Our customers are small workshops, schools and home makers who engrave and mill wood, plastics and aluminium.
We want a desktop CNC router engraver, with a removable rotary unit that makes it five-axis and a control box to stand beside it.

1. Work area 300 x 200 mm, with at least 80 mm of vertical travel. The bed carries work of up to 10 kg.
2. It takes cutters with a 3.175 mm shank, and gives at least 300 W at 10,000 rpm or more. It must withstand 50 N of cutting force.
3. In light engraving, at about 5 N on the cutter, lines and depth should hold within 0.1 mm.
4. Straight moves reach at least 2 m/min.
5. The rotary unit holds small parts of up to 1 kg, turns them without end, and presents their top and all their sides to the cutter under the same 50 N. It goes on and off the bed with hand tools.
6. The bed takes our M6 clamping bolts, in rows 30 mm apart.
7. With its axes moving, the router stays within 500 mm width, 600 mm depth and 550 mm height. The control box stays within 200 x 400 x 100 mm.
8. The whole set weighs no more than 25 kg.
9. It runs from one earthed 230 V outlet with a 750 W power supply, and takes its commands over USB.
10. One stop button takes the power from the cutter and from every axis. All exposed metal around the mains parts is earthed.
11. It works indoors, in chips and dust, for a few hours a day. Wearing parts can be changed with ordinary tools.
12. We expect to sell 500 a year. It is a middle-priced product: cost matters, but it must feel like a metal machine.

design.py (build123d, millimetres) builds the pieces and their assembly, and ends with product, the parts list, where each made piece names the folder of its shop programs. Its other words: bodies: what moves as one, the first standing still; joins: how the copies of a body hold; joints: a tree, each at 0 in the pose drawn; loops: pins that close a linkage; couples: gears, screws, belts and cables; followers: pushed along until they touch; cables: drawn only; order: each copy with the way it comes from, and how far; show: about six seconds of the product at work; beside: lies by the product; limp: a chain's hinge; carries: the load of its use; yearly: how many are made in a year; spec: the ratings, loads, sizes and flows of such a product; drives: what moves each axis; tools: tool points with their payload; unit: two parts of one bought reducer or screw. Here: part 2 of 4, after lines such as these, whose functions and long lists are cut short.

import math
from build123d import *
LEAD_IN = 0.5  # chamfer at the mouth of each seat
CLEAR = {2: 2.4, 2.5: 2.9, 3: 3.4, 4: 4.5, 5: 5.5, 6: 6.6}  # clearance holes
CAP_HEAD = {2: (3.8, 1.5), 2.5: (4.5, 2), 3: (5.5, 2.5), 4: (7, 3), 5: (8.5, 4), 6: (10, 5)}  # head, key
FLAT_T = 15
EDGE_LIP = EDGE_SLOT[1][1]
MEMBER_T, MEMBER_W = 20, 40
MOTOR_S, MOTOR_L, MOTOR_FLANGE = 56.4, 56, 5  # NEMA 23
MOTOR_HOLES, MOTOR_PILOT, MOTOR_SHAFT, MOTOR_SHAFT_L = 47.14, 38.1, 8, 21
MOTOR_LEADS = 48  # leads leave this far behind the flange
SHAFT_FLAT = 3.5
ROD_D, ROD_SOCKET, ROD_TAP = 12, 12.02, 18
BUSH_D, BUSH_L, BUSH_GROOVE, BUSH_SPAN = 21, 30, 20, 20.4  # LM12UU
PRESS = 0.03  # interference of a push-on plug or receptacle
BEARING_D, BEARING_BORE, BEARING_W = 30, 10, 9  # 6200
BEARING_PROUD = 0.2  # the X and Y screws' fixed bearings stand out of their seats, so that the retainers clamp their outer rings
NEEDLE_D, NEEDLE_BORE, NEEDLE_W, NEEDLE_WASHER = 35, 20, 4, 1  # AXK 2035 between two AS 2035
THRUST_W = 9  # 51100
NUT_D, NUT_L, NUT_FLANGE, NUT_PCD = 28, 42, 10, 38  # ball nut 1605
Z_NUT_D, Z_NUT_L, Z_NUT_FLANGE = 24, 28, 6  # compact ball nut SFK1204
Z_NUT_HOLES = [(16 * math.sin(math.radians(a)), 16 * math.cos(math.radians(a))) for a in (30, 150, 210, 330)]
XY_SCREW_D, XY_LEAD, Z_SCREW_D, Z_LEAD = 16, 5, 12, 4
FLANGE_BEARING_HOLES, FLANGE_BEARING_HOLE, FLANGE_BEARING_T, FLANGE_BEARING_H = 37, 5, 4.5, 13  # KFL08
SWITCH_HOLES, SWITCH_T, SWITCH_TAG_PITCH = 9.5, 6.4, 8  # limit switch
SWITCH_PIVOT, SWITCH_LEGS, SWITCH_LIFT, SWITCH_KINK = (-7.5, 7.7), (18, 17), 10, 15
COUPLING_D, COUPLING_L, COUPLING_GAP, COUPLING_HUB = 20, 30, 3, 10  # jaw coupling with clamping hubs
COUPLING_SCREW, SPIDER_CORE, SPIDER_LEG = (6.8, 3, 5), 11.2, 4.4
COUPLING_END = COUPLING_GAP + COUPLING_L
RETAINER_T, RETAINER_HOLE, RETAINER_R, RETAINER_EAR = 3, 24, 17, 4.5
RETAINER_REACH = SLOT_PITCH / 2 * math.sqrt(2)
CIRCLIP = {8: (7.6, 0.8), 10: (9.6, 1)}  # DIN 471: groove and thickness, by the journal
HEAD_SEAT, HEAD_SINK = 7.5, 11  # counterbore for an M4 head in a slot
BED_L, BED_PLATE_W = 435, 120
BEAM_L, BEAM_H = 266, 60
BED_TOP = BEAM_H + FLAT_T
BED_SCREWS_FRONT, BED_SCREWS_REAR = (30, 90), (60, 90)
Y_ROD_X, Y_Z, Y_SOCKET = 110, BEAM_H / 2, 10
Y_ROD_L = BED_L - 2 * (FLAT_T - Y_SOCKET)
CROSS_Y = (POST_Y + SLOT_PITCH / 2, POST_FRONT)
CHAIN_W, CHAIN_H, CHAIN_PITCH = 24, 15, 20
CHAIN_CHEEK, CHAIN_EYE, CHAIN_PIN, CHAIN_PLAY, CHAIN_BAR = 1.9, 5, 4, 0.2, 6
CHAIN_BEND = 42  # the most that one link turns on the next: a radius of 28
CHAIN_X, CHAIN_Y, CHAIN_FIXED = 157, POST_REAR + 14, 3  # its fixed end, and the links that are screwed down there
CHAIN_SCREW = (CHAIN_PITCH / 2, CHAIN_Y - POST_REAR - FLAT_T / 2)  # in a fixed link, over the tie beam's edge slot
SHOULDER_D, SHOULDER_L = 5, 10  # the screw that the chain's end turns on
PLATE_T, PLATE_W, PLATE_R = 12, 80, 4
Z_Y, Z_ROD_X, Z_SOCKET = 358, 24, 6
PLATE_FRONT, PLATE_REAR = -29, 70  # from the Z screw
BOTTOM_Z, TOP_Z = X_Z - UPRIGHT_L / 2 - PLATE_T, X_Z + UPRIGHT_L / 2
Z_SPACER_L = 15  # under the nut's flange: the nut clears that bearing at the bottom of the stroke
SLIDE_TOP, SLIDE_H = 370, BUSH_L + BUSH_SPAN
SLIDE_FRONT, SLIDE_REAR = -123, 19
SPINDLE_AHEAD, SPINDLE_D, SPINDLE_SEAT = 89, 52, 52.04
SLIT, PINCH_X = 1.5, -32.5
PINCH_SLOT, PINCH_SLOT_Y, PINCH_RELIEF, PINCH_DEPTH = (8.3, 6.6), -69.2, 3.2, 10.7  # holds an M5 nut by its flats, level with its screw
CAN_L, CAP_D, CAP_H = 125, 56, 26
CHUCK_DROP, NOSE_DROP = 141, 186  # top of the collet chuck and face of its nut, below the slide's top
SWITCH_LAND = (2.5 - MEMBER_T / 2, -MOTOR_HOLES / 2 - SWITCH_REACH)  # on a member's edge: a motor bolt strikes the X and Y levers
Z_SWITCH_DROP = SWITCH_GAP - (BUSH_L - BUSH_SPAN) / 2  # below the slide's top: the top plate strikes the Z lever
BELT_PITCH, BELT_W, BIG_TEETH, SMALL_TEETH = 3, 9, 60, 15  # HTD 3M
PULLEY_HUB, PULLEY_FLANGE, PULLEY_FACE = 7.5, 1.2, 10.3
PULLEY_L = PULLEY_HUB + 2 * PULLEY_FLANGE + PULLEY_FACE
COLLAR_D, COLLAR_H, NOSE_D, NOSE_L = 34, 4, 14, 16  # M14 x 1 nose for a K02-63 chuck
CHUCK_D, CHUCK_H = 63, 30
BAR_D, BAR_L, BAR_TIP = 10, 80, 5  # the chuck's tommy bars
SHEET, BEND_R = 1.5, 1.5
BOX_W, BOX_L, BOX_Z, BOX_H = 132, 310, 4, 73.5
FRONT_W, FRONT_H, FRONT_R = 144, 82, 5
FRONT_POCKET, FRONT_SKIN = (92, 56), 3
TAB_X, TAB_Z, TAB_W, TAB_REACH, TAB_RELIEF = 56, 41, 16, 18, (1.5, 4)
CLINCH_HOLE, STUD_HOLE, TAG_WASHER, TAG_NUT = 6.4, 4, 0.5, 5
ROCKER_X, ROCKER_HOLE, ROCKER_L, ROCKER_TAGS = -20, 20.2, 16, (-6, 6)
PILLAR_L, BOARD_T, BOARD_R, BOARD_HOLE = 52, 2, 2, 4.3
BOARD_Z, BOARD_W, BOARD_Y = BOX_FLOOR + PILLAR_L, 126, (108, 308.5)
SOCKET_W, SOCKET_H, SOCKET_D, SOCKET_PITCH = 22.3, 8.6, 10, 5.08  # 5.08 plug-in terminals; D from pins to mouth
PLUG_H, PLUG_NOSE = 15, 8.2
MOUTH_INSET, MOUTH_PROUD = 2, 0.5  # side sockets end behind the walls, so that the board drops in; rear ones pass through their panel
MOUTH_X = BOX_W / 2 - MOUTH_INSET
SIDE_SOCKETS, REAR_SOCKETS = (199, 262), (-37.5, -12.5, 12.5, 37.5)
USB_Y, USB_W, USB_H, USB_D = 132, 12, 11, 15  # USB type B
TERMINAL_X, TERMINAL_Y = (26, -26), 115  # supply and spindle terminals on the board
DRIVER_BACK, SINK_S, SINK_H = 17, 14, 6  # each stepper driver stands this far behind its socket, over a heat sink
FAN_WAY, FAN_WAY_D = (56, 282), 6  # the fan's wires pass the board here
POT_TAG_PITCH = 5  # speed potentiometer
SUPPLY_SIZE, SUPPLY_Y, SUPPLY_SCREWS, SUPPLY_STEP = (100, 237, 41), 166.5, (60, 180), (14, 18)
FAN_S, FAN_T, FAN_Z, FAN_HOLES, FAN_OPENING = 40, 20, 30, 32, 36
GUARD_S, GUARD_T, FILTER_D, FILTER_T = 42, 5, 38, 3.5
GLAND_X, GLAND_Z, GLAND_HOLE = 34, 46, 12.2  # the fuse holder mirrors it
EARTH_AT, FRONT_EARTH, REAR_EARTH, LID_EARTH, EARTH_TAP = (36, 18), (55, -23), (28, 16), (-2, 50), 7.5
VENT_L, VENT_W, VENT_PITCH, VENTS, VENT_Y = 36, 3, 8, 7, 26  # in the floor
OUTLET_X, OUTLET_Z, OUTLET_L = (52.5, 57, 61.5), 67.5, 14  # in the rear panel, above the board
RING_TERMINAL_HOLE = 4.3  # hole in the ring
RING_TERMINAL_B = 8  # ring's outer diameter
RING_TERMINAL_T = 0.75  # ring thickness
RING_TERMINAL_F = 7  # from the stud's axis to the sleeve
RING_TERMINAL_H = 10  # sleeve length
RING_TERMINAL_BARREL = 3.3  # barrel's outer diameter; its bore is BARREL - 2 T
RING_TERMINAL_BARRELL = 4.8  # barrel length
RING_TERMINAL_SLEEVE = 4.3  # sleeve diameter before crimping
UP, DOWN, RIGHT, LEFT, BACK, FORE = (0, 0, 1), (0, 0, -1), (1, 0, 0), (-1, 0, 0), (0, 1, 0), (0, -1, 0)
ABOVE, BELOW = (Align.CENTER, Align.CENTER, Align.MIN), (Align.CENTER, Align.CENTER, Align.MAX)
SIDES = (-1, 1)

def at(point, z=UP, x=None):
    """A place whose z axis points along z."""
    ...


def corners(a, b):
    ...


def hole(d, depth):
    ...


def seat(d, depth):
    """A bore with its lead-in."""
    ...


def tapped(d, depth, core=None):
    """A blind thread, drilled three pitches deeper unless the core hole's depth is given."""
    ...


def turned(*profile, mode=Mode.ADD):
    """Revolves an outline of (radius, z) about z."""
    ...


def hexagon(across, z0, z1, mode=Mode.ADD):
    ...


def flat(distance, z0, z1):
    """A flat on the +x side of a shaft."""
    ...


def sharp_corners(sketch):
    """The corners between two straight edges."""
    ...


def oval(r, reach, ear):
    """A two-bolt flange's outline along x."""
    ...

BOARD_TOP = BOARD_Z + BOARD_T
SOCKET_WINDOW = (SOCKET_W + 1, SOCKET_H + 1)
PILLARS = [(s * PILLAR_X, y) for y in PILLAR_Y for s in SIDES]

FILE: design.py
def rear_panel_outline():
    with BuildSketch() as outline:
        with Locations((0, BOX_Z)):
            RectangleRounded(BOX_W, BOX_H, BEND_R, align=(Align.CENTER, Align.MIN))
        with Locations(*[(x, BOARD_TOP + SOCKET_H / 2) for x in REAR_SOCKETS]):
            Rectangle(*SOCKET_WINDOW, mode=Mode.SUBTRACT)
        with Locations(*[(s * TAB_X, TAB_Z) for s in SIDES]):
            Circle(CLEAR[5] / 2, mode=Mode.SUBTRACT)
        with Locations(*[(s * GLAND_X, GLAND_Z) for s in SIDES]):
            Circle(GLAND_HOLE / 2, mode=Mode.SUBTRACT)
        with Locations(REAR_EARTH):
            Circle(CLEAR[4] / 2, mode=Mode.SUBTRACT)
        with Locations(*[(x, FAN_Z + z) for x, z in corners(FAN_HOLES, FAN_HOLES)]):
            Circle(CLEAR[3] / 2, mode=Mode.SUBTRACT)
        with Locations(*[(s * x, OUTLET_Z) for s in SIDES for x in OUTLET_X]):  # this air has passed over the board
            SlotOverall(OUTLET_L, VENT_W, rotation=90, mode=Mode.SUBTRACT)
        with Locations((0, FAN_Z)):  # the only inlet, behind the filter
            Circle(FAN_OPENING / 2, mode=Mode.SUBTRACT)
    return outline.sketch


def make_box_rear_panel():
    outline = rear_panel_outline()
    with BuildPart() as panel:
        extrude(outline, amount=SHEET, dir=UP)
    return panel.part


def front_outline():
    with BuildSketch() as outline:
        RectangleRounded(FRONT_W, FRONT_H, FRONT_R)
    return outline.sketch


def front_pocket():
    with BuildSketch() as outline:
        RectangleRounded(*FRONT_POCKET, 6)
    return outline.sketch


def make_box_front_plate():
    outline, pocket = front_outline(), front_pocket()
    with BuildPart() as plate:
        extrude(outline, amount=PLATE_T, dir=UP)
        extrude(pocket, amount=PLATE_T - FRONT_SKIN, dir=UP, mode=Mode.SUBTRACT)
        with Locations((ROCKER_X, 0)):
            Hole(ROCKER_HOLE / 2)
        with Locations(*[(s * TAB_X, 0) for s in SIDES]):
            Hole(CLEAR[5] / 2)
        with Locations(at((*FRONT_EARTH, 0), DOWN)):
            tapped(4, EARTH_TAP)
    return plate.part


# Connectors on the board: the middle of the pin row, and the way that the mouth faces.
SOCKETS = {
    "X": ((SOCKET_D - MOUTH_X, SIDE_SOCKETS[0]), LEFT), "Z": ((SOCKET_D - MOUTH_X, SIDE_SOCKETS[1]), LEFT),
    "pendant": ((MOUTH_X - SOCKET_D, SIDE_SOCKETS[0]), RIGHT), "single rotary": ((MOUTH_X - SOCKET_D, SIDE_SOCKETS[1]), RIGHT),
    **{name: ((x, BOX_L + SHEET + MOUTH_PROUD - SOCKET_D), BACK) for name, x in zip(("limits", "Y", "A", "C"), REAR_SOCKETS)},
}
SOCKET_PINS = [((k - 1.5) * SOCKET_PITCH, 0) for k in range(4)]
TERMINAL_PINS = [(s * SOCKET_PITCH / 2, 0) for s in SIDES]
USB_AT = (MOUTH_X - USB_D, USB_Y)
USB_PINS, USB_LEGS = [(x, -y) for y in (0, 2) for x in (-1.25, 1.25)], [(s * 6.02, -4.71) for s in SIDES]


def on_board(point, mouth, z=BOARD_T):
    """The place of a connector, whose own mouth faces -y."""
    return at((*point, z), UP, (-mouth[1], mouth[0], 0))


def driver_place(axis):
    return on_board(*SOCKETS[axis]) * Pos(0, DRIVER_BACK, 0)


def make_control_board():
    with BuildPart() as board:
        with BuildSketch(), Locations((0, BOARD_Y[0])):
            RectangleRounded(BOARD_W, BOARD_Y[1] - BOARD_Y[0], BOARD_R, align=(Align.CENTER, Align.MIN))
        extrude(amount=BOARD_T)
        with Locations(*PILLARS[2:]):
            Hole(BOARD_HOLE / 2)
        with Locations(FAN_WAY):
            Hole(FAN_WAY_D / 2)
        with Locations(*[on_board(*place) for place in SOCKETS.values()]), Locations(*SOCKET_PINS):
            Hole(1.4 / 2)
        with Locations(*[on_board((x, TERMINAL_Y), FORE) for x in TERMINAL_X]), Locations(*TERMINAL_PINS):
            Hole(1.3 / 2)
        with Locations(on_board(USB_AT, RIGHT)):
            with Locations(*USB_PINS):
                Hole(0.92 / 2)
            with Locations(*USB_LEGS):
                Hole(2.33 / 2)
    return board.part


# ---------------------------------------------------------------- bought: fasteners


def shank(d, length):
    return [(0, -length), (0.39 * d, -length), (d / 2, 0.11 * d - length), (d / 2, 0)]


def make_cap_screw(d, length):
    head, key = CAP_HEAD[d]
    with BuildPart() as screw:
        turned(*shank(d, length), (head / 2, 0), (head / 2, 0.9 * d), (0.45 * head, d), (0, d))
        hexagon(key, 0.45 * d, d, Mode.SUBTRACT)
    return screw.part


def make_pan_screw(d, length):
    head, high = {3: (5.6, 2.4), 4: (8, 3.1)}[d]
    with BuildPart() as screw:
        turned(*shank(d, length), (head / 2, 0), (head / 2, 0.45 * high), (0.43 * head, 0.78 * high), (0.3 * head, high), (0, high))
        with Locations((0, 0, high)):
            Box(0.55 * head, 0.12 * head, 0.6 * high, align=BELOW, mode=Mode.SUBTRACT)
            Box(0.12 * head, 0.55 * head, 0.6 * high, align=BELOW, mode=Mode.SUBTRACT)
    return screw.part


def make_button_screw():  # M5x10
    with BuildPart() as screw:
        turned(*shank(5, 10), (4.75, 0), (4.75, 0.41), (4.3, 1.1), (3.4, 2.1), (2.2, 2.75), (0, 2.75))
        hexagon(3, 1.1, 2.75, Mode.SUBTRACT)
    return screw.part


def make_shoulder_screw():  # M4; z = 0 is the shoulder's end
    r = SHOULDER_D / 2
    with BuildPart() as screw:
        turned(*shank(4, 8)[:-1], (2, -2), (1.5, -2), (1.5, 0), (r, 0), (r, SHOULDER_L), (4.5, SHOULDER_L), (4.5, SHOULDER_L + 4), (0, SHOULDER_L + 4))
        hexagon(2.5, SHOULDER_L + 1.5, SHOULDER_L + 4, Mode.SUBTRACT)
    return screw.part


def make_dowel(d, length):
    with BuildPart() as pin:
        Cylinder(d / 2, length, align=ABOVE)
        chamfer(pin.edges().filter_by(GeomType.CIRCLE), d / 10)
    return pin.part


def make_toothed_washer():  # DIN 6798 A, pressed flat
    with BuildPart() as washer:
        Cylinder(4, TAG_WASHER, align=ABOVE)
        with PolarLocations(4, 11):
            Box(1.6, 0.5, 2, mode=Mode.SUBTRACT)
        Hole(4.3 / 2)
    return washer.part


def make_set_screw(d, length):
    with BuildPart() as screw:
        turned(*shank(d, length), (0, 0))
        hexagon(d / 2, -d / 2, 0, Mode.SUBTRACT)
    return screw.part


def nut_body(d, across, high):
    hexagon(across, 0, high)
    r, edge = across / 2, 0.062 * across
    turned((d / 2, 0), (r, 0), (1.16 * r, edge), (1.16 * r, high - edge), (r, high), (d / 2, high), mode=Mode.INTERSECT)


def make_nut(d, across, high):
    with BuildPart() as nut:
        nut_body(d, across, high)
    return nut.part


def make_lock_nut(d, across, steel, high):
    with BuildPart() as nut:
        nut_body(d, across, steel)
        turned((d / 2, steel), (0.47 * across, steel), (0.47 * across, 0.4 * steel + 0.6 * high), (0.4 * across, high), (d / 2, high))
    return nut.part


def make_square_nut(d, across, high):  # DIN 557
    with BuildPart() as nut:
        Box(across, across, high, align=ABOVE)
        Hole(d / 2)
    return nut.part


def make_slot_nut():  # for a 6 mm slot that runs along x
    with BuildPart() as nut:
        Box(10, 10, 3, align=BELOW)
        Box(10, 6, 1.5, align=ABOVE)
        Hole(2)
    return nut.part


def make_hammer_nut():  # for an 8 mm slot that runs along x
    with BuildPart() as nut:
        Box(7.8, 16, 4.2, align=BELOW)
        chamfer(nut.edges().filter_by(Axis.X).group_by(Axis.Z)[0], 1.8)
        Box(7.8, 7.8, 1.6, align=ABOVE)
        Hole(3)
    return nut.part


def make_clinch_nut():
    with BuildPart() as nut:
        turned((2.5, -0.9), (3.2, -0.9), (3.2, 0), (4.35, 0), (4.35, 2), (2.5, 2))
    return nut.part


def make_clinch_stud():
    with BuildPart() as stud:
        turned((0, 0), (2, 0), (2, 9.5), (1.55, 10), (0, 10))
    return stud.part


def make_ring(bore, outside, width, edge=0):
    with BuildPart() as ring:
        Cylinder(outside / 2, width, align=ABOVE)
        if edge:
            chamfer(ring.edges().filter_by(GeomType.CIRCLE), edge)
        Hole(bore / 2)
    return ring.part


def make_circlip(groove, t, back, lug):  # DIN 471
    r = groove / 2
    with BuildPart() as ring:
        with BuildSketch():
            with Locations((0, 0.2 * back)):
                Circle(r + 0.8 * back)
            Rectangle(2.5 * lug, r + lug, align=(Align.CENTER, Align.MAX))
            Circle(r + lug, mode=Mode.INTERSECT)
            Circle(r, mode=Mode.SUBTRACT)
            Rectangle(0.7 * lug, 2 * r, align=(Align.CENTER, Align.MAX), mode=Mode.SUBTRACT)
            with Locations(*[(s * 0.8 * lug, -math.sqrt((r + lug / 2) ** 2 - (0.8 * lug) ** 2)) for s in SIDES]):
                Circle(0.22 * lug, mode=Mode.SUBTRACT)
        extrude(amount=t)
    return ring.part


def make_pillar(length, stud=0):
    with BuildPart() as pillar:
        hexagon(7, 0, length)
        with Locations((0, 0, length)):
            hole(4, 10)
        with Locations(at((0, 0, 0), DOWN)):
            if stud:
                Cylinder(2, stud, align=ABOVE)
            else:
                hole(4, 10)
    return pillar.part


# ---------------------------------------------------------------- bought: motion


def make_bush():
    r, g, a, b = BUSH_D / 2, BUSH_GROOVE / 2, BUSH_SPAN / 2, BUSH_L / 2
    half = [(r, a), (g, a), (g, a + 1.3), (r, a + 1.3), (r, b - 0.4), (r - 0.4, b), (8.7, b), (8.7, b - 0.6), (ROD_D / 2 + 0.02, b - 0.6)]
    with BuildPart() as bush:
        turned(*half, *[(x, -z) for x, z in half[::-1]])
    return bush.part


def ball_thread(d, lead, length):
    """A right-hand ball track: the section of one groove, twisted along the axis."""
    r, ball = d / 2, 0.32 * lead
    centre = r + ball / 4
    half = math.sqrt(ball**2 - (centre - r) ** 2)
    rise = [half * math.sin(k * math.pi / 8) for k in range(-4, 5)]
    groove = [Vector(centre - math.sqrt(ball**2 - z * z), 0).rotate(Axis.Z, 360 * z / lead) for z in rise]
    with BuildSketch() as section:
        with BuildLine():
            Spline(groove)
            ThreePointArc(groove[-1], (-r, 0), groove[0])
        make_face()
    turns = int(length // lead)
    flanks = Solid.extrude_linear_with_rotation(section.face(), (0, 0, 0), (0, 0, lead), 360).faces().filter_by(GeomType.PLANE, reverse=True)
    track = [Pos(0, 0, k * lead) * flank for k in range(turns) for flank in flanks]
    return Pos(0, 0, (length - turns * lead) / 2) * Solid(Shell([*track, section.face(), Pos(0, 0, turns * lead) * section.face()]))


def make_ball_screw(d, lead, length, journal, seat_l):
    """From the coupling's shoulder along z; the bearing's journal, with its circlip groove, is at the far end."""
    thread = ball_thread(d, lead, length - 1)
    land, (groove, ring) = 0.5 + (length - 1) % lead / 2, CIRCLIP[round(journal)]
    r, j, root, behind = MOTOR_SHAFT / 2, journal / 2, groove / 2, length + seat_l
    with BuildPart() as screw:
        turned((0, -COUPLING_HUB), (r - LEAD_IN, -COUPLING_HUB), (r, LEAD_IN - COUPLING_HUB), (r, 0), (d / 2 - 0.3, 0), (d / 2 - 0.3, land), (0, land))
        add(Pos(0, 0, 0.5) * thread)
        turned((0, length - land), (d / 2 - 0.3, length - land), (d / 2 - 0.3, length), (j, length), (j, behind), (root, behind), (root, behind + ring + 0.1),
               (j, behind + ring + 0.1), (j, behind + 2.6 - LEAD_IN), (j - LEAD_IN, behind + 2.6), (0, behind + 2.6))
    return screw.part


def make_coupling_hub():
    """Its back on z = 0, two jaws toward +z, slit at +x."""
    r, root = COUPLING_D / 2, SPIDER_LEG / math.sqrt(2)
    with BuildPart() as hub:
        Cylinder(r, COUPLING_HUB, align=ABOVE)
        chamfer(hub.edges().sort_by(Axis.Z)[0], LEAD_IN)
        with BuildSketch(Plane.XY.offset(COUPLING_HUB)):
            with PolarLocations(0, 2):
                Polygon((0, root), (r, r + root), (-r, r + root), align=None)
            Circle(r, mode=Mode.INTERSECT)
            Circle(SPIDER_CORE / 2 + 0.1, mode=Mode.SUBTRACT)
        extrude(amount=COUPLING_L - 2 * COUPLING_HUB - 0.5)
        with Locations(at((0, 0, 0), DOWN)):
            seat(MOTOR_SHAFT, COUPLING_HUB)
        Box(r, 1, COUPLING_HUB, align=(Align.MIN, Align.CENTER, Align.MIN), mode=Mode.SUBTRACT)
        with Locations(at(COUPLING_SCREW, BACK)):
            hole(2.5, COUPLING_D)
            hole(CLEAR[2.5], COUPLING_SCREW[1])
            Cylinder(2.5, r, align=ABOVE, mode=Mode.SUBTRACT)
    return hub.part


def make_coupling_spider():
    with BuildPart() as spider:
        with BuildSketch():
            with PolarLocations(0, 2, 45, 180):
                Rectangle(COUPLING_D, SPIDER_LEG)
            Circle(COUPLING_D / 2 - 0.2, mode=Mode.INTERSECT)
            Circle(SPIDER_CORE / 2)
            Circle(MOTOR_SHAFT / 2 + 0.2, mode=Mode.SUBTRACT)
        extrude(amount=COUPLING_L - 2 * COUPLING_HUB)
    return spider.part


def make_ball_nut(screw, d, length, flange, across, flats, holes, hole_d):
    with BuildPart() as nut:
        Cylinder(across / 2, flange, align=ABOVE)
        Box(across, flats, flange, align=ABOVE, mode=Mode.INTERSECT)
        Cylinder(d / 2, length, align=ABOVE)
        chamfer(nut.edges().filter_by(GeomType.CIRCLE).sort_by(Axis.Z)[-1], LEAD_IN)
        with Locations(*holes):
            Hole(hole_d / 2)
        Hole(screw / 2 + 0.2)
        with Locations(at((0, 0, 0), DOWN), at((0, 0, length))):  # wipers
            hole(screw + 4, 0.8)
        with Locations(at((0, flats / 2, flange / 2), BACK)):  # oil hole
            hole(flange / 2, 4)
    return nut.part


def make_xy_nut():
    holes = [(NUT_PCD / 2 * math.cos(math.radians(a)), NUT_PCD / 2 * math.sin(math.radians(a))) for a in (0, 45, 135, 180, 225, 315)]
    return make_ball_nut(XY_SCREW_D, NUT_D, NUT_L, NUT_FLANGE, 48, 40, holes, CLEAR[5])


def make_z_nut():
    return make_ball_nut(Z_SCREW_D, Z_NUT_D, Z_NUT_L, Z_NUT_FLANGE, 40, 25, [(y, x) for x, y in Z_NUT_HOLES], CLEAR[3])


def make_flange_bearing_housing():
    outline = oval(13.5, FLANGE_BEARING_HOLES / 2, 5.5)
    with BuildPart() as housing:
        extrude(outline, amount=FLANGE_BEARING_T, dir=UP)
        turned((0, 0), (13, 0), (13, 7), (11.5, 8.5), (0, 8.5))
        turned((0, 0), (7.3, 0), (7.3, 1.9), (8.1, 1.9), (8.1, 7.1), (6.3, 7.1), (6.3, 8.5), (0, 8.5), mode=Mode.SUBTRACT)
        with Locations(*[(s * FLANGE_BEARING_HOLES / 2, 0) for s in SIDES]):
            Hole(FLANGE_BEARING_HOLE / 2)
    return housing.part


def make_flange_bearing_insert():
    with BuildPart() as insert:
        turned((4, 1), (6, 1), (6, 2), (8, 2), (8, 7), (6, 7), (6, FLANGE_BEARING_H), (4, FLANGE_BEARING_H))
        with Locations(at((6, 0, FLANGE_BEARING_H - 2.2), RIGHT)):
            hole(3, 6)
    return insert.part


def make_thrust_washer(bore):
    with BuildPart() as washer:
        Cylinder(12, 2.6, align=ABOVE)
        Hole(bore / 2)
        with Locations((0, 0, THRUST_W / 2)):
            Torus(8.6, 2.4, mode=Mode.SUBTRACT)
    return washer.part


def make_thrust_race():
    """The housing washer with the caged balls on it."""
    washer = make_thrust_washer(11)
    with BuildPart() as race:
        add(washer)
        with Locations((0, 0, THRUST_W / 2)):
            Cylinder(11.6, 1)
            with Locations((0, 0, -0.06)), PolarLocations(8.6, 10):
                Sphere(2.4)
        Hole(5.5)
    return race.part


def make_needle_race():
    """The housing washer with the caged needles on it."""
    high, middle = NEEDLE_W - 2 * NEEDLE_WASHER, (NEEDLE_D + NEEDLE_BORE) / 4
    with BuildPart() as race:
        Cylinder(NEEDLE_D / 2, NEEDLE_WASHER, align=ABOVE)
        with Locations((0, 0, NEEDLE_WASHER)):
            Cylinder(NEEDLE_D / 2 - 0.2, high - 0.2, align=ABOVE)
            with Locations((0, 0, high / 2)), PolarLocations(middle, 24):
                Cylinder(high / 2, 4.5, rotation=(0, 90, 0))
        Hole(NEEDLE_BORE / 2 + 0.05)
    return race.part


def make_stepper():
    """NEMA 23: the flange's face on z = 0, the shaft toward +z, the leads at -y."""
    with BuildSketch() as body:
        Rectangle(MOTOR_S, MOTOR_S)
        with Locations(*corners(MOTOR_S + 1, MOTOR_S + 1)):
            RectangleRounded(19.5, 19.5, 4.6, mode=Mode.SUBTRACT)
        fillet(sharp_corners(body.sketch), 1.2)
    with BuildPart() as motor:
        with BuildSketch():
            RectangleRounded(MOTOR_S, MOTOR_S, 4)
        extrude(amount=-MOTOR_FLANGE)
        extrude(body.sketch, amount=MOTOR_L, dir=DOWN)
        for z in (-11, -42):  # seams between the end caps and the lamination stack
            with BuildSketch(Plane.XY.offset(z)):
                Rectangle(MOTOR_S + 2, MOTOR_S + 2)
                Rectangle(MOTOR_S - 0.6, MOTOR_S - 0.6, mode=Mode.SUBTRACT)
            extrude(amount=-0.5, mode=Mode.SUBTRACT)
        Cylinder(MOTOR_PILOT / 2, 1.6, align=ABOVE)
        r = MOTOR_SHAFT / 2 + 0.03
        turned((0, 2), (r, 2), (r, -8), (25, -8), (25, -11), (17.7, -11), (17.7, -43), (25, -43), (25, -47), (r, -47), (r, 2 - MOTOR_L), (5, 2 - MOTOR_L),
               (5, -MOTOR_L), (0, -MOTOR_L), mode=Mode.SUBTRACT)
        with Locations(*corners(MOTOR_HOLES, MOTOR_HOLES)):
            hole(5.1, MOTOR_FLANGE)
        with Locations(at((0, 0, -MOTOR_L), DOWN)), Locations(*[(sx * 25, sy * 15.5) for sx in SIDES for sy in SIDES]):
            hole(3, 1.5)  # tie screws
        with Locations((0, -MOTOR_S / 2, -MOTOR_LEADS)):
            Box(8, 2, 5, mode=Mode.SUBTRACT)
    return motor.part

def make_stepper_rotor():
    r = MOTOR_SHAFT / 2
    with BuildPart() as rotor:
        turned((0, MOTOR_SHAFT_L), (r - LEAD_IN, MOTOR_SHAFT_L), (r, MOTOR_SHAFT_L - LEAD_IN), (r, -8.1), (5.5, -8.1), (5.5, -12), (17.5, -12), (17.5, -25), (15, -25), (15, -29),
               (17.5, -29), (17.5, -42), (5.5, -42), (5.5, -46.9), (r, -46.9), (r, 2 - MOTOR_L), (0, 2 - MOTOR_L))
        flat(SHAFT_FLAT, MOTOR_SHAFT_L - 15, MOTOR_SHAFT_L)
    return rotor.part


def make_spindle_stator():
    """Can, magnets, brush holders and end bells, below the fan cap's rim at z = 0."""
    r, b = SPINDLE_D / 2, MOTOR_SHAFT / 2 + 0.03
    with BuildPart() as can:
        turned((b, 8), (r, 8), (r, 2 - CAN_L), (r - 2, -CAN_L), (13, -CAN_L), (13, -3 - CAN_L), (b, -3 - CAN_L), (b, 8 - CAN_L), (24, 8 - CAN_L),
               (24, -104), (17.5, -104), (17.5, -28), (24, -28), (24, 0), (b, 0))
        with Locations(*[(s * 16.6, 0, -10) for s in SIDES]):
            Box(15.6, 7, 9)
        with Locations((0, 0, 8)), PolarLocations(17, 4, 45):  # cooling air
            hole(7, 8)
        with Locations((0, 0, 8 - CAN_L)), PolarLocations(19, 4, 45):
            hole(6, 8)
    return can.part


def make_spindle_cap():
    r = CAP_D / 2
    with BuildPart() as cap:
        turned((SPINDLE_D / 2, 0), (r, 0), (r, CAP_H), (20, CAP_H), (20, CAP_H - 1), (r - 1, CAP_H - 1), (r - 1, 8), (SPINDLE_D / 2, 8))
        fillet(cap.edges().filter_by(GeomType.CIRCLE).group_by(Axis.Z)[-1].sort_by(SortBy.RADIUS)[-1], 1.5)
    return cap.part


def make_spindle_rotor():
    """Shaft, armature, commutator and fan."""
    r, end = MOTOR_SHAFT / 2, -CHUCK_DROP - 15
    with BuildPart() as rotor:
        turned((0, 23), (r - 1, 23), (r, 22), (r, 20), (6.5, 20), (6.5, 12), (23, 12), (23, 11), (r, 11), (r, -0.1), (6, -0.1), (6, -3), (8.5, -3), (8.5, -18), (14, -20), (14, -30),
               (17, -30), (17, -102), (14, -102), (14, -111), (6, -113), (6, 8.1 - CAN_L), (r, 8.1 - CAN_L), (r, end + LEAD_IN), (r - LEAD_IN, end), (0, end))
        with Locations((0, 0, 12)), PolarLocations(14.5, 9):
            Box(17, 1, 9, align=ABOVE)
        flat(SHAFT_FLAT, end, end + 13)
    return rotor.part


def make_collet_chuck():  # ER11, M14 x 0.75
    with BuildPart() as chuck:
        turned((4, 0), (7.5, 0), (8, -0.5), (8, -21), (6.5, -21), (6.5, -23), (7, -23), (7, -38), (5.5, -38), (3.9, -26.5), (2.5, -26.5), (2.5, -15), (4, -15))
        with Locations(*[(s * 9.5, 0, -17) for s in SIDES]):  # spanner flats
            Box(6, 20, 8, mode=Mode.SUBTRACT)
        with Locations(at((8, 0, -6), RIGHT)):
            hole(4, 8)
    return chuck.part


def make_collet():  # ER11, 3.175
    with BuildPart() as collet:
        turned((1.59, -26.5), (3.9, -26.5), (5.5, -38), (5.7, -39.5), (4.7, -39.5), (4.7, -41.5), (5.4, -41.5), (3.7, -44.5), (1.59, -44.5))
        with Locations((0, 0, -44.5)), PolarLocations(0, 3):
            Box(14, 0.3, 14, align=ABOVE, mode=Mode.SUBTRACT)
    return collet.part


def make_collet_nut():
    face = CHUCK_DROP - NOSE_DROP
    with BuildPart() as nut:
        turned((7, -30), (9, -30), (9.5, -30.5), (9.5, face + 1.5), (8, face), (3.7, face), (3.7, -44.5), (5.4, -41.5), (7, -41.5))
        with Locations((0, 0, -30)), PolarLocations(10.5, 6):
            Box(4, 12, 6, align=BELOW, mode=Mode.SUBTRACT)
    return nut.part


def pitch_radius(teeth):
    return teeth * BELT_PITCH / (2 * math.pi)


def belt_angle(centres):
    return math.asin((pitch_radius(SMALL_TEETH) - pitch_radius(BIG_TEETH)) / centres)


def belt_point(centres, s, h):
    """s along the loop, clockwise from the top of the small pulley, and h outside the pitch line."""
    r1, r2, a = pitch_radius(SMALL_TEETH), pitch_radius(BIG_TEETH), belt_angle(centres)
    run, wrap = centres * math.cos(a), r2 * (math.pi - 2 * a)
    if s < run:
        return (r1 + h) * math.sin(a) + s * math.cos(a), (r1 + h) * math.cos(a) - s * math.sin(a)
    if s < run + wrap:
        t = math.pi / 2 - a - (s - run) / r2
        return centres + (r2 + h) * math.cos(t), (r2 + h) * math.sin(t)
    s -= run + wrap
    if s < run:
        return centres + (r2 + h) * math.sin(a) - s * math.cos(a), -(r2 + h) * math.cos(a) - s * math.sin(a)
    t = a - math.pi / 2 - (s - run) / r1
    return (r1 + h) * math.cos(t), (r1 + h) * math.sin(t)


def belt_phases(centres):
    """The angles at which a groove of the small and of the big pulley meets a tooth of the belt."""
    a = belt_angle(centres)
    small = math.degrees(math.pi / 2 - a - BELT_PITCH / 2 / pitch_radius(SMALL_TEETH))
    big = math.degrees(math.pi / 2 - a - (BELT_PITCH / 2 - centres * math.cos(a)) / pitch_radius(BIG_TEETH))
    return small % (360 / SMALL_TEETH), big % (360 / BIG_TEETH)


def make_belt(teeth, centres):
    """The small pulley's axis at the origin, the big one's along x."""
    tooth = [(-0.95, -0.4), (-0.55, -1.4), (0.55, -1.4), (0.95, -0.4)]
    inside = [belt_point(centres, (k + 0.5) * BELT_PITCH + u, h) for k in range(teeth) for u, h in tooth]
    a, r1, r2 = belt_angle(centres), pitch_radius(SMALL_TEETH) + 0.8, pitch_radius(BIG_TEETH) + 0.8
    (x1, y1), (x2, y2) = (r1 * math.sin(a), r1 * math.cos(a)), (centres + r2 * math.sin(a), r2 * math.cos(a))
    with BuildPart() as belt:
        with BuildSketch():
            with BuildLine():
                Line((x1, y1), (x2, y2))
                ThreePointArc((x2, y2), (centres + r2, 0), (x2, -y2))
                Line((x2, -y2), (x1, -y1))
                ThreePointArc((x1, -y1), (-r1, 0), (x1, y1))
            make_face()
            Polygon(*inside, align=None, mode=Mode.SUBTRACT)
        extrude(amount=BELT_W / 2, both=True)
    return belt.part


def make_pulley(teeth, bore, hub, screw):
    r = pitch_radius(teeth) - 0.42
    with BuildPart() as pulley:
        Cylinder(hub / 2, PULLEY_HUB, align=ABOVE)
        with Locations((0, 0, PULLEY_HUB), (0, 0, PULLEY_L - PULLEY_FLANGE)):
            Cylinder(r + 2.3, PULLEY_FLANGE, align=ABOVE)
        with BuildSketch(Plane.XY.offset(PULLEY_HUB + PULLEY_FLANGE)):
            Circle(r)
            with PolarLocations(r, teeth):
                Polygon((0.3, 1.15), (-1.2, 0.65), (-1.2, -0.65), (0.3, -1.15), align=None, mode=Mode.SUBTRACT)
        extrude(amount=PULLEY_FACE)
        Hole(bore / 2)
        with Locations(at((hub / 2, 0, PULLEY_HUB / 2), RIGHT)):
            hole(screw, hub / 2)
    return pulley.part


def make_chuck_body():  # K02-63, four jaws
    r = CHUCK_D / 2
    with BuildPart() as body:
        turned((NOSE_D / 2, 0), (18, 0), (18, 12), (r, 12), (r, CHUCK_H - 1), (r - 1, CHUCK_H), (NOSE_D / 2, CHUCK_H))
        with Locations((0, 0, CHUCK_H)), PolarLocations(0, 2, 45, 180):
            Box(2 * CHUCK_D, 9, 8, align=BELOW, mode=Mode.SUBTRACT)
        with PolarLocations(0, 4), Locations(at((r, 0, 20), RIGHT)):  # for the tommy bars
            hole(5, 8)
    return body.part


def make_chuck_scroll():
    r = CHUCK_D / 2 + 1
    with BuildPart() as ring:
        turned((18, 0.5), (r - 1, 0.5), (r, 1.5), (r, 11), (r - 1, 12), (18, 12))
        with PolarLocations(0, 6), Locations(at((r, 0, 6), RIGHT)):
            hole(5, 8)
    return ring.part


def make_chuck_jaw():
    with BuildPart() as jaw:
        with BuildSketch(Plane.XZ):
            Polygon((5, -8), (30, -8), (30, 4), (22, 4), (22, 8.5), (14, 8.5), (14, 13), (5, 13), align=None)
        extrude(amount=4.5, both=True)
        chamfer(jaw.edges().filter_by(Axis.Z).group_by(Axis.X)[0], 3.5)
    return jaw.part


def make_tommy_bar():
    r, tip = BAR_D / 2, BAR_TIP / 2 - 0.05
    with BuildPart() as bar:
        turned((0, 0), (tip - LEAD_IN, 0), (tip, LEAD_IN), (tip, 9), (3.3, 9), (r, 21), (r, 48), (r - 1, 49.5), (r, 51), (r, BAR_L - 1.5), (r - 1.5, BAR_L), (0, BAR_L))
    return bar.part


# ---------------------------------------------------------------- bought: electrics


def make_limit_switch():
    with BuildPart() as case:
        with Locations((0, 2.2, 0)):
            Box(19.8, 10.2, SWITCH_T, align=ABOVE)
        with Locations((*SWITCH_PIVOT, 0)):
            Cylinder(0.6, SWITCH_T, align=ABOVE)
        with Locations((*SWITCH_PIVOT, SWITCH_T / 2)):
            Cylinder(0.7, 3.7, mode=Mode.SUBTRACT)
            Cylinder(0.25, SWITCH_T)
        with Locations(*[(k * SWITCH_TAG_PITCH, -4.6, SWITCH_T / 2) for k in (-1, 0, 1)]):  # common, normally open, normally closed
            Box(0.5, 3.6, 3.2)
        with Locations(*[(s * SWITCH_HOLES / 2, 0) for s in SIDES]):
            Hole(CLEAR[2] / 2)
    return case.part


def make_limit_lever():
    with BuildPart() as lever:
        with Locations(Location((*SWITCH_PIVOT, SWITCH_T / 2), (0, 0, SWITCH_LIFT))):
            Box(SWITCH_LEGS[0], 0.3, 3.6, align=(Align.MIN, Align.CENTER, Align.CENTER))
            with Locations(Location((SWITCH_LEGS[0], 0.15, 0), (0, 0, SWITCH_KINK)) * Pos(-0.1, 0, 0)):
                Box(SWITCH_LEGS[1], 0.3, 3.6, align=(Align.MIN, Align.MAX, Align.CENTER))
            Cylinder(0.6, 3.6)
            Cylinder(0.28, 3.6, mode=Mode.SUBTRACT)
    return lever.part


def chain_cheek():
    """An eye at one end and a socket at the other; its ends stop the chain at straight and at its tightest bend."""
    h, gap = CHAIN_H / 2, CHAIN_PLAY / 4
    end = CHAIN_PITCH - gap
    with BuildSketch() as cheek:
        Polygon((gap, -h), (end, -h), (end, 0), (end - h * math.tan(math.radians(CHAIN_BEND)), h), (gap, h), align=None)
        Circle(CHAIN_EYE)
        with Locations((CHAIN_PITCH, 0)):
            Circle(CHAIN_EYE + CHAIN_PLAY, mode=Mode.SUBTRACT)
    return cheek.sketch


def chain_link(cheek, pinned=True):
    """Along x from its holes, to the pins that the next link snaps over."""
    out = CHAIN_W / 2
    inside = out - 2 * CHAIN_CHEEK - CHAIN_PLAY
    with Locations((CHAIN_PITCH / 2, 0, 0)):
        Box(CHAIN_BAR, CHAIN_W, CHAIN_H)
        Box(CHAIN_BAR, 2 * inside, CHAIN_H - 3, mode=Mode.SUBTRACT)
    for s in SIDES:
        extrude(Plane((0, s * out, 0), RIGHT, FORE) * cheek, amount=CHAIN_CHEEK, dir=(0, -s, 0))
        if pinned:
            extrude(Plane((CHAIN_PITCH, s * inside, 0), LEFT, BACK) * cheek, amount=CHAIN_CHEEK, dir=(0, s, 0))
            with Locations(at((CHAIN_PITCH, s * (inside + out) / 2, 0), BACK)):
                Cylinder(CHAIN_PIN / 2, out - inside)
    with Locations(at((0, 0, 0), BACK)):
        Cylinder((CHAIN_PIN + CHAIN_PLAY) / 2, CHAIN_W, mode=Mode.SUBTRACT)


def make_chain_link():
    cheek = chain_cheek()
    with BuildPart() as link:
        chain_link(cheek)
    return link.part


def make_chain_anchor():
    cheek = chain_cheek()
    with BuildPart() as link:
        chain_link(cheek)
        with Locations(CHAIN_SCREW):
            Cylinder(3.5, CHAIN_H)
            Hole(CLEAR[4] / 2)
    return link.part


def make_chain_end():
    cheek = chain_cheek()
    with BuildPart() as link:
        chain_link(cheek, False)
        with Locations(at((CHAIN_PITCH, CHAIN_Y - Z_Y - PLATE_REAR - CHAIN_PLAY / 2, 0), BACK)):  # its boss turns on the shoulder screw
            Cylinder(CHAIN_H / 2 - 0.1, SHOULDER_L - CHAIN_PLAY, align=BELOW)
            hole(SHOULDER_D + 0.1, SHOULDER_L)
    return link.part


def make_terminal_strip():
    with BuildPart() as strip:
        Box(17, 16, 3, align=ABOVE)
        with Locations(*[(s * 5.7, 0, 0) for s in SIDES]):
            Box(5.6, 16, 8, align=ABOVE)
            with Locations(*[(0, s * 4, 0) for s in SIDES]):
                Cylinder(2.7, 13, align=ABOVE)
                with Locations((0, 0, 13)):
                    hole(3.8, 4)
        with Locations(*[at((s * 5.7, 8, 5), BACK) for s in SIDES]):  # a way for each lead
            hole(3, 16)
        Hole(CLEAR[3] / 2)
    return strip.part


def pins(points, d):
    with Locations(*points):
        Cylinder(d / 2, BOARD_T + 1.5, align=BELOW)


def make_socket():
    with BuildPart() as socket:
        with Locations((0, 2, 0)):
            Box(SOCKET_W, SOCKET_D + 2, SOCKET_H, align=(Align.CENTER, Align.MAX, Align.MIN))
        with Locations((0, PLUG_NOSE + 0.1 - SOCKET_D, SOCKET_H / 2)):
            Box(SOCKET_W - 1.9, SOCKET_D, SOCKET_H - 2, align=(Align.CENTER, Align.MAX, Align.CENTER), mode=Mode.SUBTRACT)
            with Locations(*SOCKET_PINS):
                Box(1, 7, 1, align=(Align.CENTER, Align.MAX, Align.CENTER))
        pins(SOCKET_PINS, 1.3)
    return socket.part


def plug_body(length):
    """The screw-clamp part of a four-pole plug, from y = 0 toward -y."""
    Box(4 * SOCKET_PITCH, length, PLUG_H, align=(Align.CENTER, Align.MAX, Align.MIN))
    with Locations(*[(x, -length / 2, PLUG_H) for x, _ in SOCKET_PINS]):
        hole(3.8, 3)


def make_plug():
    """Its nose enters the socket along +y."""
    with BuildPart() as plug:
        plug_body(10)
        with Locations((0, 0, SOCKET_H / 2)):
            Box(SOCKET_W - 1.9 + PRESS, PLUG_NOSE, SOCKET_H - 2, align=(Align.CENTER, Align.MIN, Align.CENTER))
            with Locations(*[(x, 0.5) for x, _ in SOCKET_PINS]):
                Box(1, PLUG_NOSE, 1, align=(Align.CENTER, Align.MIN, Align.CENTER), mode=Mode.SUBTRACT)
    return plug.part


INLINE_L = 22


def make_inline_plug():
    with BuildPart() as plug:
        plug_body(10)
        with Locations((0, -10, 0)):
            Box(SOCKET_W, INLINE_L - 10, 11, align=(Align.CENTER, Align.MAX, Align.MIN))
    return plug.part


def make_board_terminal():
    with BuildPart() as block:
        Box(2 * SOCKET_PITCH, 9.8, 13.8, align=ABOVE)
        with Locations(*[(x, 0, 13.8) for x, _ in TERMINAL_PINS]):
            hole(3.8, 3)
        pins(TERMINAL_PINS, 1.2)
    return block.part


def make_usb_socket():
    with BuildPart() as socket:
        with Locations((0, 1.4, 0)):
            Box(USB_W, USB_D + 1.4, USB_H, align=(Align.CENTER, Align.MAX, Align.MIN))
        with Locations((0, 9 - USB_D, USB_H / 2)):
            Box(8.5, 9, 7.8, align=(Align.CENTER, Align.MAX, Align.CENTER), mode=Mode.SUBTRACT)
            Box(5.6, 8, 3.2, align=(Align.CENTER, Align.MAX, Align.CENTER))
        pins(USB_PINS, 0.8)
        pins(USB_LEGS, 2.2)
    return socket.part


def make_usb_plug(width, height, nose):
    """It lies on z = 0, the lead leaves along +y at y = 30."""
    with BuildPart() as plug:
        Box(width, 22, height, align=(Align.CENTER, Align.MIN, Align.MIN))
        fillet(plug.edges().filter_by(Axis.Y), 2)
        with Locations(at((0, 22, height / 2), BACK)):
            Cone(3.7, 2.7, 8, align=ABOVE)
        with Locations((0, 0, height / 2)):
            Box(nose[0], 12, nose[1], align=(Align.CENTER, Align.MAX, Align.CENTER))
    return plug.part


def make_mains_plug():  # GB 1002, 10 A, angled
    """It lies on its back on z = 0, the lead leaves along +y at y = 36."""
    with BuildPart() as plug:
        with BuildSketch(), Locations((0, 4)):
            RectangleRounded(34, 36, 10)
        extrude(amount=16)
        with Locations(at((0, 22, 8), BACK)):
            Cone(7, 4, 14, align=ABOVE)
        with Locations((0, -8.3, 16)):  # earth pin
            Box(1.5, 6.4, 21, align=ABOVE)
        with Locations(*[Location((s * 6.85, 6, 16), (0, 0, -30 * s)) for s in SIDES]):
            Box(1.5, 6.4, 18, align=ABOVE)
    return plug.part


def tags(z, *places):
    """Solder or push-on tags behind a panel part."""
    with Locations(*[(x, 0, z) for x in places]):
        Box(0.8, 3, 5, align=BELOW)


def make_rocker_body(panel):
    with BuildPart() as body:
        turned((0, -ROCKER_L), (9.9, -ROCKER_L), (9.9, -panel - 4), (10.5, -panel), (10, -panel), (10, 0), (11.5, 0), (11.5, 1), (10.5, 2), (8.3, 2), (8.3, -3), (0, -3))
        tags(-ROCKER_L, *ROCKER_TAGS)
    return body.part


def make_receptacle():
    """It covers a tag whose root is on z = 0."""
    with BuildPart() as sleeve:
        Box(3.6, 6, 12, align=BELOW)
        fillet(sleeve.edges().filter_by(Axis.Z), 1)
        Box(0.8 - PRESS, 3, 5, align=BELOW, mode=Mode.SUBTRACT)
        with Locations((0, 0, -5)):
            hole(2.3, 7)
    return sleeve.part


def make_rocker():
    with BuildPart() as rocker:
        with BuildSketch(Plane.YZ):
            Polygon((-9, -3), (9, -3), (9, 2.2), (0, 2.8), (-9, 5.2), align=None)
        extrude(amount=9, both=True)
        Cylinder(8.3, 20, mode=Mode.INTERSECT)
    return rocker.part


def make_stop_body():
    with BuildPart() as body:
        Box(15, 15, 4, align=ABOVE)
        turned((0, 0), (6, 0), (6, -9), (5, -9), (5, -17), (0, -17))
        tags(-17, -3, 3)
    return body.part


def make_stop_button():
    with BuildPart() as button:
        with Locations((0, 0, 4)):
            Box(10.5, 10.5, 6, align=ABOVE)
        fillet(button.edges().group_by(Axis.Z)[-1], 1)
    return button.part


def make_bnc():
    with BuildPart() as socket:
        turned((0, -12), (1, -12), (1, -8), (4.75, -8), (4.75, 0), (6.3, 0), (6.3, 2), (4.8, 2), (4.8, 13), (4.1, 13), (4.1, 6), (2.3, 6), (2.3, 12), (0, 12))
        with Locations(*[at((s * 4.5, 0, 9), (s, 0, 0)) for s in SIDES]):
            Cylinder(1, 1.2, align=ABOVE)
    return socket.part


def make_binding_post():
    with BuildPart() as terminal:
        turned((2, -7), (4, -7), (4, 0), (7.5, 0), (7.5, 3.6), (4.5, 3.6), (4.5, 6.4), (7, 6.4), (6, 17), (3, 17), (3, 3), (2, 3))
        with Locations((0, 0, 8)), PolarLocations(7.4, 8):
            Cylinder(1.5, 10, align=ABOVE, mode=Mode.SUBTRACT)
        with Locations(at((0, -8, 5), FORE)):  # the lead's way in
            hole(2.5, 8)
    return terminal.part


def make_terminal_stud():
    with BuildPart() as stud:
        turned((0, -14), (2, -14), (2, 3), (3, 3), (3, 16), (2, 16), (2, 7), (0, 7))
    return stud.part


def make_potentiometer():
    with BuildPart() as pot:
        turned((0, -SHEET - 9), (8.2, -SHEET - 9), (8.2, -SHEET), (3.5, -SHEET), (3.5, 5), (3, 5), (3, 13), (0, 13))
        tags(-SHEET - 9, -POT_TAG_PITCH, 0, POT_TAG_PITCH)
    return pot.part


def make_knob():
    with BuildPart() as knob:
        turned((6.5, 1), (10, 1), (9.3, 15), (8.3, 16), (0, 16), (0, 13), (3, 13), (3, 5.5), (6.5, 5.5))
        with Locations((0, 0, 4)), PolarLocations(10, 18):
            Cylinder(0.8, 13, align=ABOVE, mode=Mode.SUBTRACT)
    return knob.part


def make_fuse_holder():
    with BuildPart() as holder:
        turned((0, -26), (5, -26), (5, -9), (6, -9), (6, 0), (7.5, 0), (7.5, 2), (6, 2), (6, 9), (0, 9))
        tags(-26, -3, 3)
    return holder.part


def make_gland():
    with BuildPart() as gland:
        turned((0, -8), (6, -8), (6, 5.5), (8.4, 5.5), (8.35, 16), (7.95, 17.1), (6, 22), (0, 22))
        hexagon(15, 0, 3.5)
        Hole(3)
    return gland.part


def make_ring_terminal_terminal():
    with BuildPart() as terminal:
        with BuildSketch():
            Circle(RING_TERMINAL_B / 2)
            with Locations((RING_TERMINAL_F / 2 - 0.1, 0)):
                Rectangle(RING_TERMINAL_F - 0.2, 0.85 * RING_TERMINAL_BARREL)  # the neck, which runs into the barrel
            Circle(RING_TERMINAL_HOLE / 2, mode=Mode.SUBTRACT)
        extrude(amount=RING_TERMINAL_T)
        with BuildSketch(Plane.YZ.offset(RING_TERMINAL_F - 0.8)):
            with Locations((0, RING_TERMINAL_BARREL / 2)):
                Circle(RING_TERMINAL_BARREL / 2)
                Circle(RING_TERMINAL_BARREL / 2 - RING_TERMINAL_T, mode=Mode.SUBTRACT)
        extrude(amount=RING_TERMINAL_BARRELL)
    return terminal.part


def make_ring_terminal_sleeve():
    with BuildPart() as sleeve:
        with BuildSketch(Plane.YZ.offset(RING_TERMINAL_F)):
            with Locations((0, RING_TERMINAL_BARREL / 2)):
                Circle(RING_TERMINAL_SLEEVE / 2)
                Circle(RING_TERMINAL_BARREL / 2 + 0.03, mode=Mode.SUBTRACT)
        extrude(amount=RING_TERMINAL_H)
        fillet(sleeve.edges().filter_by(GeomType.CIRCLE).group_by(Axis.X)[-1].sort_by(SortBy.RADIUS)[-1], 0.2)
    return sleeve.part


SUPPLY_END = (SUPPLY_SIZE[1] - SUPPLY_STEP[0]) / 2
SUPPLY_TERMINALS = {"live": (20, SUPPLY_END), "neutral": (30, SUPPLY_END), "earth": (40, SUPPLY_END), "plus": (18, -SUPPLY_END), "minus": (32, -SUPPLY_END)}


def make_power_supply():
    (w, l, h), (step, low) = SUPPLY_SIZE, SUPPLY_STEP
    with BuildPart() as supply:
        Box(w, l, low, align=ABOVE)
        Box(w, l - 2 * step, h, align=ABOVE)
        with Locations(*[(x, y, low) for x, y in SUPPLY_TERMINALS.values()]):
            Cylinder(3.2, 3, align=ABOVE)
        with Locations((0, 0, h)), GridLocations(8, 0, 11, 1):
            Box(3, l - 50, 2, align=BELOW, mode=Mode.SUBTRACT)
        with Locations(*[at((x, y, 0), DOWN) for x, y in corners(*SUPPLY_SCREWS)]):
            hole(4, 7)
    return supply.part


def make_fan():
    with BuildPart() as fan:
        with BuildSketch():
            RectangleRounded(FAN_S, FAN_S, 3)
            Circle(FAN_S / 2 - 1, mode=Mode.SUBTRACT)
            with Locations(*corners(FAN_HOLES, FAN_HOLES)):
                Circle(CLEAR[3] / 2, mode=Mode.SUBTRACT)
        extrude(amount=FAN_T)
        Cylinder(10, FAN_T - 1, align=ABOVE)
        with PolarLocations(0, 2, 0, 180):
            Box(FAN_S - 1, 2, 1.2, align=ABOVE)
        with Locations((0, 0, FAN_T / 2)), PolarLocations(13.8, 7):
            Box(8.6, 12, 0.8, rotation=(55, 0, 0))
    return fan.part


def make_filter_guard():
    with BuildPart() as guard:
        with BuildSketch():
            RectangleRounded(GUARD_S, GUARD_S, 4)
            with Locations(*corners(FAN_HOLES, FAN_HOLES)):
                Circle(CLEAR[3] / 2, mode=Mode.SUBTRACT)
            Circle(FILTER_D / 2, mode=Mode.SUBTRACT)
        extrude(amount=GUARD_T)
        with BuildSketch(Plane.XY.offset(FILTER_T)):
            with GridLocations(6, 0, 6, 1):
                Rectangle(1.2, GUARD_S)
            Rectangle(GUARD_S, 1.2)
            Circle(FILTER_D / 2 + 0.5, mode=Mode.INTERSECT)
        extrude(amount=GUARD_T - FILTER_T)
    return guard.part


def make_filter_pad():
    with BuildPart() as pad:
        Cylinder(FILTER_D / 2 - 0.1, FILTER_T, align=ABOVE)
    return pad.part


def make_heat_sink():
    """Its fins run along y."""
    with BuildPart() as sink:
        Box(SINK_S, SINK_S, SINK_H, align=ABOVE)
        with Locations((0, 0, 1.5)), GridLocations(2.6, 0, 5, 1):
            Box(1.6, SINK_S, SINK_H, align=ABOVE, mode=Mode.SUBTRACT)
    return sink.part


def make_foot():
    with BuildPart() as foot:
        Cone(5.05, 6, BOX_Z, align=BELOW)
    return foot.part


# ---------------------------------------------------------------- where each copy stands, and in what order it goes in

# Set screws, the screws of ball nuts, rods and retainers, the chuck's thread and its spindle's end screw go in with medium thread locker.
# M6 screws that clamp a profile are tightened to 3 N m; those of the posts' feet last, with the posts held square to the bed.

PLACES, BODIES, JOINS = {}, {"base": []}, []


def fit(piece, body, *places):
    """Adds copies of a piece to a body, and gives their names."""
    known = PLACES.setdefault(piece, [])
    names = [f"{piece}-{len(known) + k + 1}" for k in range(len(places))]
    known += places
    BODIES.setdefault(body, []).extend(names)
    return names


def join(how, these, those):
    JOINS.extend([a, b, how] for a, b in zip(these, those * len(these) if len(those) == 1 else those))


def way(place, local=UP):
    """A direction of that place, in the machine."""
    return [round(c, 4) for c in (place * Pos(local)).position - place.position]


def put(copies, side=None, travel=60):
    return {"put": copies, **({"from": list(side), "travel": travel} if side else {})}


def group(name, *steps):
    return {"group": name, "steps": list(steps)}


def screws(piece, body, out, *points, frame=Location(), travel=60):
    """Screws or nuts that go in from one side: the step that puts them."""
    return put(fit(piece, body, *[frame * at(p, out) for p in points]), way(frame, out), travel)


def bushed(name, piece, body, place, rods, *more):
    """A 20 x 40 member with its two bushes between circlips."""
    bar = fit(piece, body, place)
    bushes = fit("Linear bush", body, *[place * at((0, 0, s * rods), RIGHT) for s in SIDES])
    rings = [screws("Bush circlip", body, (sx, 0, 0), *[(sx * BUSH_SPAN / 2, 0, s * rods) for s in SIDES], frame=place) for sx in SIDES]
    join("glue", bushes, bar)  # medium-strength retaining compound takes up the play, and doesn't squeeze the bushes
    for step in rings:
        join("snap", step["put"], bushes)
    return bar, group(name, put(bar), put(bushes, way(place, RIGHT), 40), *rings, *more)


def stepper(body, turning, place, shaft_place):
    return fit("Stepper motor", body, place) + fit("Stepper rotor", turning, shaft_place)


def coupled(turning, shaft_place, motor, screw):
    """A jaw coupling: the steps for the motor's hub with the spider, and for the ball screw's. The two plug together as the motor goes on."""
    places = [shaft_place * Pos(0, 0, COUPLING_GAP), shaft_place * at((0, 0, COUPLING_END), DOWN, BACK)]
    hubs, spider = fit("Coupling hub", turning, *places), fit("Coupling spider", turning, places[0] * Pos(0, 0, COUPLING_HUB))
    join("clamp", hubs, motor[1:] + screw)
    first, second = [[put([hub], way(place), 30), screws("Screw M2.5x8", turning, BACK, COUPLING_SCREW, frame=place)] for hub, place in zip(hubs, places)]
    return [*first, put(spider, way(shaft_place), 20)], second


def ball_bearing(size, body, turning, place):
    return fit(f"Bearing {size} outer ring", body, place) + fit(f"Bearing {size} inner ring", turning, place)


def fixed_end(body, turning, shoulder, screw):
    """Retainer, bearing and circlip on a ball screw's journal."""
    retainer = fit("Bearing retainer", body, shoulder * Pos(0, 0, -RETAINER_T))
    rings = ball_bearing(6200, body, turning, shoulder)
    join("press", rings[1:], screw)  # the outer ring is held between its seat's shoulder and the retainer
    circlip = fit("Journal circlip", turning, shoulder * Pos(0, 0, BEARING_W))
    join("snap", circlip, screw)
    return [put(copies, way(shoulder), 30) for copies in (retainer, rings, circlip)]


def limit_switch(axis, body, place):
    """The switch, its hinge and its steps."""
    parts = fit("Limit switch", body, place) + fit("Limit lever", f"{axis} limit lever", place)
    hinge = {"name": f"{axis} limit", "type": "hinge", "on": body, "moves": f"{axis} limit lever", "range": [0, SWITCH_LIFT],
             "at": list((place * Pos(*SWITCH_PIVOT, SWITCH_T / 2)).position), "axis": way(place, DOWN)}
    return parts, hinge, [put(parts, way(place), 10), screws("Screw M2x10", body, UP, *[(s * SWITCH_HOLES / 2, 0, SWITCH_T) for s in SIDES], frame=place)]


MOTOR_BOLTS = corners(MOTOR_HOLES, MOTOR_HOLES)


def motor_bolts(piece, body, place, wall=0, striker=None):
    """Four screws from behind the motor's flange; through a wall of that thickness they take lock nuts. The striker, (corner, piece), is longer and comes first."""
    heads = [(x, y, -MOTOR_FLANGE) for x, y in MOTOR_BOLTS]
    steps = [screws(striker[1], body, DOWN, heads.pop(striker[0]), frame=place)] if striker else []
    steps.append(screws(piece, body, DOWN, *heads, frame=place))
    return [*steps, screws("Lock nut M4", body, UP, *[(x, y, wall) for x, y in MOTOR_BOLTS], frame=place, travel=15)] if wall else steps


def member_switch(member_place):
    """The place of the limit switch on a member; its lever faces the member's +x."""
    return member_place * at((SWITCH_LAND[0], MEMBER_W / 2, SWITCH_LAND[1]), BACK, UP)


# Base and Y axis
Y_MOTOR = at((0, BED_L, Y_Z), FORE, UP)
Y_NUT = at((0, CROSS_Y[0] + MEMBER_T / 2 + NUT_FLANGE, Y_Z), FORE)  # its body is its pilot in the front member
Y_SHOULDER, Y_SHAFT = at((0, FLAT_T + BEARING_PROUD, Y_Z), FORE, (1, 0, 1)), Y_MOTOR * Pos(0, 0, -BEARING_PROUD)
FRONT_MEMBER, REAR_MEMBER = [at((0, y, Y_Z), RIGHT, BACK) for y in CROSS_Y]
Y_SWITCH = member_switch(REAR_MEMBER)
front_beam = fit("Front beam", "base", Location())
rear_beam = fit("Rear beam", "base", at((0, BED_L, 0), UP, LEFT))
y_switch, y_switch_hinge, y_switch_steps = limit_switch("Y", "gantry", Y_SWITCH)
front_member, front_member_group = bushed("front member", "Cross member", "gantry", FRONT_MEMBER, Y_ROD_X)
rear_member, rear_member_group = bushed("rear member", "Cross member", "gantry", REAR_MEMBER, Y_ROD_X, *y_switch_steps)
y_screw, y_nut = fit("Y ball screw", "Y screw", Y_SHAFT * Pos(0, 0, COUPLING_END)), fit("Y ball nut", "gantry", Y_NUT)
y_motor = stepper("base", "Y screw", Y_MOTOR, Y_MOTOR)
y_motor_hub, y_screw_hub = coupled("Y screw", Y_SHAFT, y_motor, y_screw)
y_motor_bolts = motor_bolts("Screw M4x25", "base", Y_MOTOR, FLAT_T, (3, "Screw M4x30"))
y_rods = fit("Y rod", "base", *[at((s * Y_ROD_X, FLAT_T - Y_SOCKET, Y_Z), BACK) for s in SIDES])


def bed_half(name, side, place):
    """A bed plate takes its screws and nuts on the bench, and slides with them into the beams' slots."""
    bolts = [(side * x, y) for xs, y in ((BED_SCREWS_FRONT, FLAT_T / 2), (BED_SCREWS_REAR, BED_L - FLAT_T / 2)) for x in xs]
    return [group(name.lower(), put(fit(name, "base", place)), screws("Screw M6x22", "base", UP, *[(x, y, BED_TOP) for x, y in bolts]),
                  screws("Square nut M6", "base", DOWN, *[(x, y, BEAM_H - EDGE_LIP) for x, y in bolts], travel=15)),
            put([f"@{name.lower()}"], (side, 0, 0), BEAM_L / 2 + 7)]


BASE_STEPS = [
    put(front_beam), front_member_group, rear_member_group,
    group("Y drive", put(y_screw + y_nut), *y_screw_hub, put(["@front member"], FORE, 320),
          screws("Screw M5x30", "gantry", DOWN, *[(s * NUT_PCD / 2, 0, 0) for s in SIDES], frame=Y_NUT),
          *fixed_end("base", "Y screw", Y_SHOULDER, y_screw), put(["@rear member"], BACK, 90)),
    put(["@Y drive"], BACK, 30),
    screws("Screw M4x8", "base", UP, *[(s * RETAINER_REACH, 0, BEARING_PROUD + FLAT_T - HEAD_SINK) for s in SIDES], frame=Y_SHOULDER),
    put(y_rods, BACK, Y_ROD_L),
    screws("Screw M6x20", "base", FORE, *[(s * Y_ROD_X, 0, Y_Z) for s in SIDES]),
    put(rear_beam, BACK, 30),
    screws("Screw M6x20", "base", BACK, *[(s * Y_ROD_X, BED_L, Y_Z) for s in SIDES]),
    group("Y motor", put(y_motor), *y_motor_hub), put(["@Y motor"], BACK, 50), *y_motor_bolts,
    *bed_half("Left bed plate", -1, at((-BED_PLATE_W, BED_L / 2, BED_TOP), RIGHT, FORE)),
    *bed_half("Right bed plate", 1, at((BED_PLATE_W, BED_L / 2, BED_TOP), LEFT, BACK)),
]

# Z slide
SLIDE = Pos(0, Z_Y, 0)
SLIDE_BOTTOM = SLIDE_TOP - SLIDE_H
Z_MOTOR, Z_SHAFT = at((0, Z_Y, TOP_Z + PLATE_T), DOWN, RIGHT), at((0, Z_Y, TOP_Z + PLATE_T), DOWN, FORE)
Z_NUT_TOP = SLIDE_BOTTOM + PLATE_T + Z_SPACER_L + Z_NUT_FLANGE
Z_SWITCH = at((0, Z_Y + SLIDE_REAR, SLIDE_TOP - Z_SWITCH_DROP), BACK, LEFT)

def spindle_plate(name, z, face, out):
    """A spindle plate with its two bushes, slipped in up to their circlips, and its captive nut."""
    plate = fit("Spindle plate", "slide", SLIDE * Pos(0, 0, z))
    bushes = fit("Linear bush", "slide", *[Pos(s * Z_ROD_X, Z_Y, face - out[2] * BUSH_SPAN / 2) for s in SIDES])
    rings = fit("Bush circlip", "slide", *[at((s * Z_ROD_X, Z_Y, face), out, (out[2], 0, 0)) for s in SIDES])
    nut = fit("Nut M5", "slide", at((PINCH_X, Z_Y + PINCH_SLOT_Y - PINCH_SLOT[1] / 2, z + PLATE_T / 2), BACK, UP))
    join("glue", bushes, plate)  # medium-strength retaining compound, as in the members; it cures with the rods through them
    join("snap", rings, bushes)
    return plate, group(name, put(plate), put(bushes, UP, 40), put(rings, out, 10), put(nut, UP, 14))


lower_plate, lower_group = spindle_plate("lower plate", SLIDE_BOTTOM, SLIDE_BOTTOM, DOWN)
upper_plate, upper_group = spindle_plate("upper plate", SLIDE_TOP - PLATE_T, SLIDE_TOP, UP)
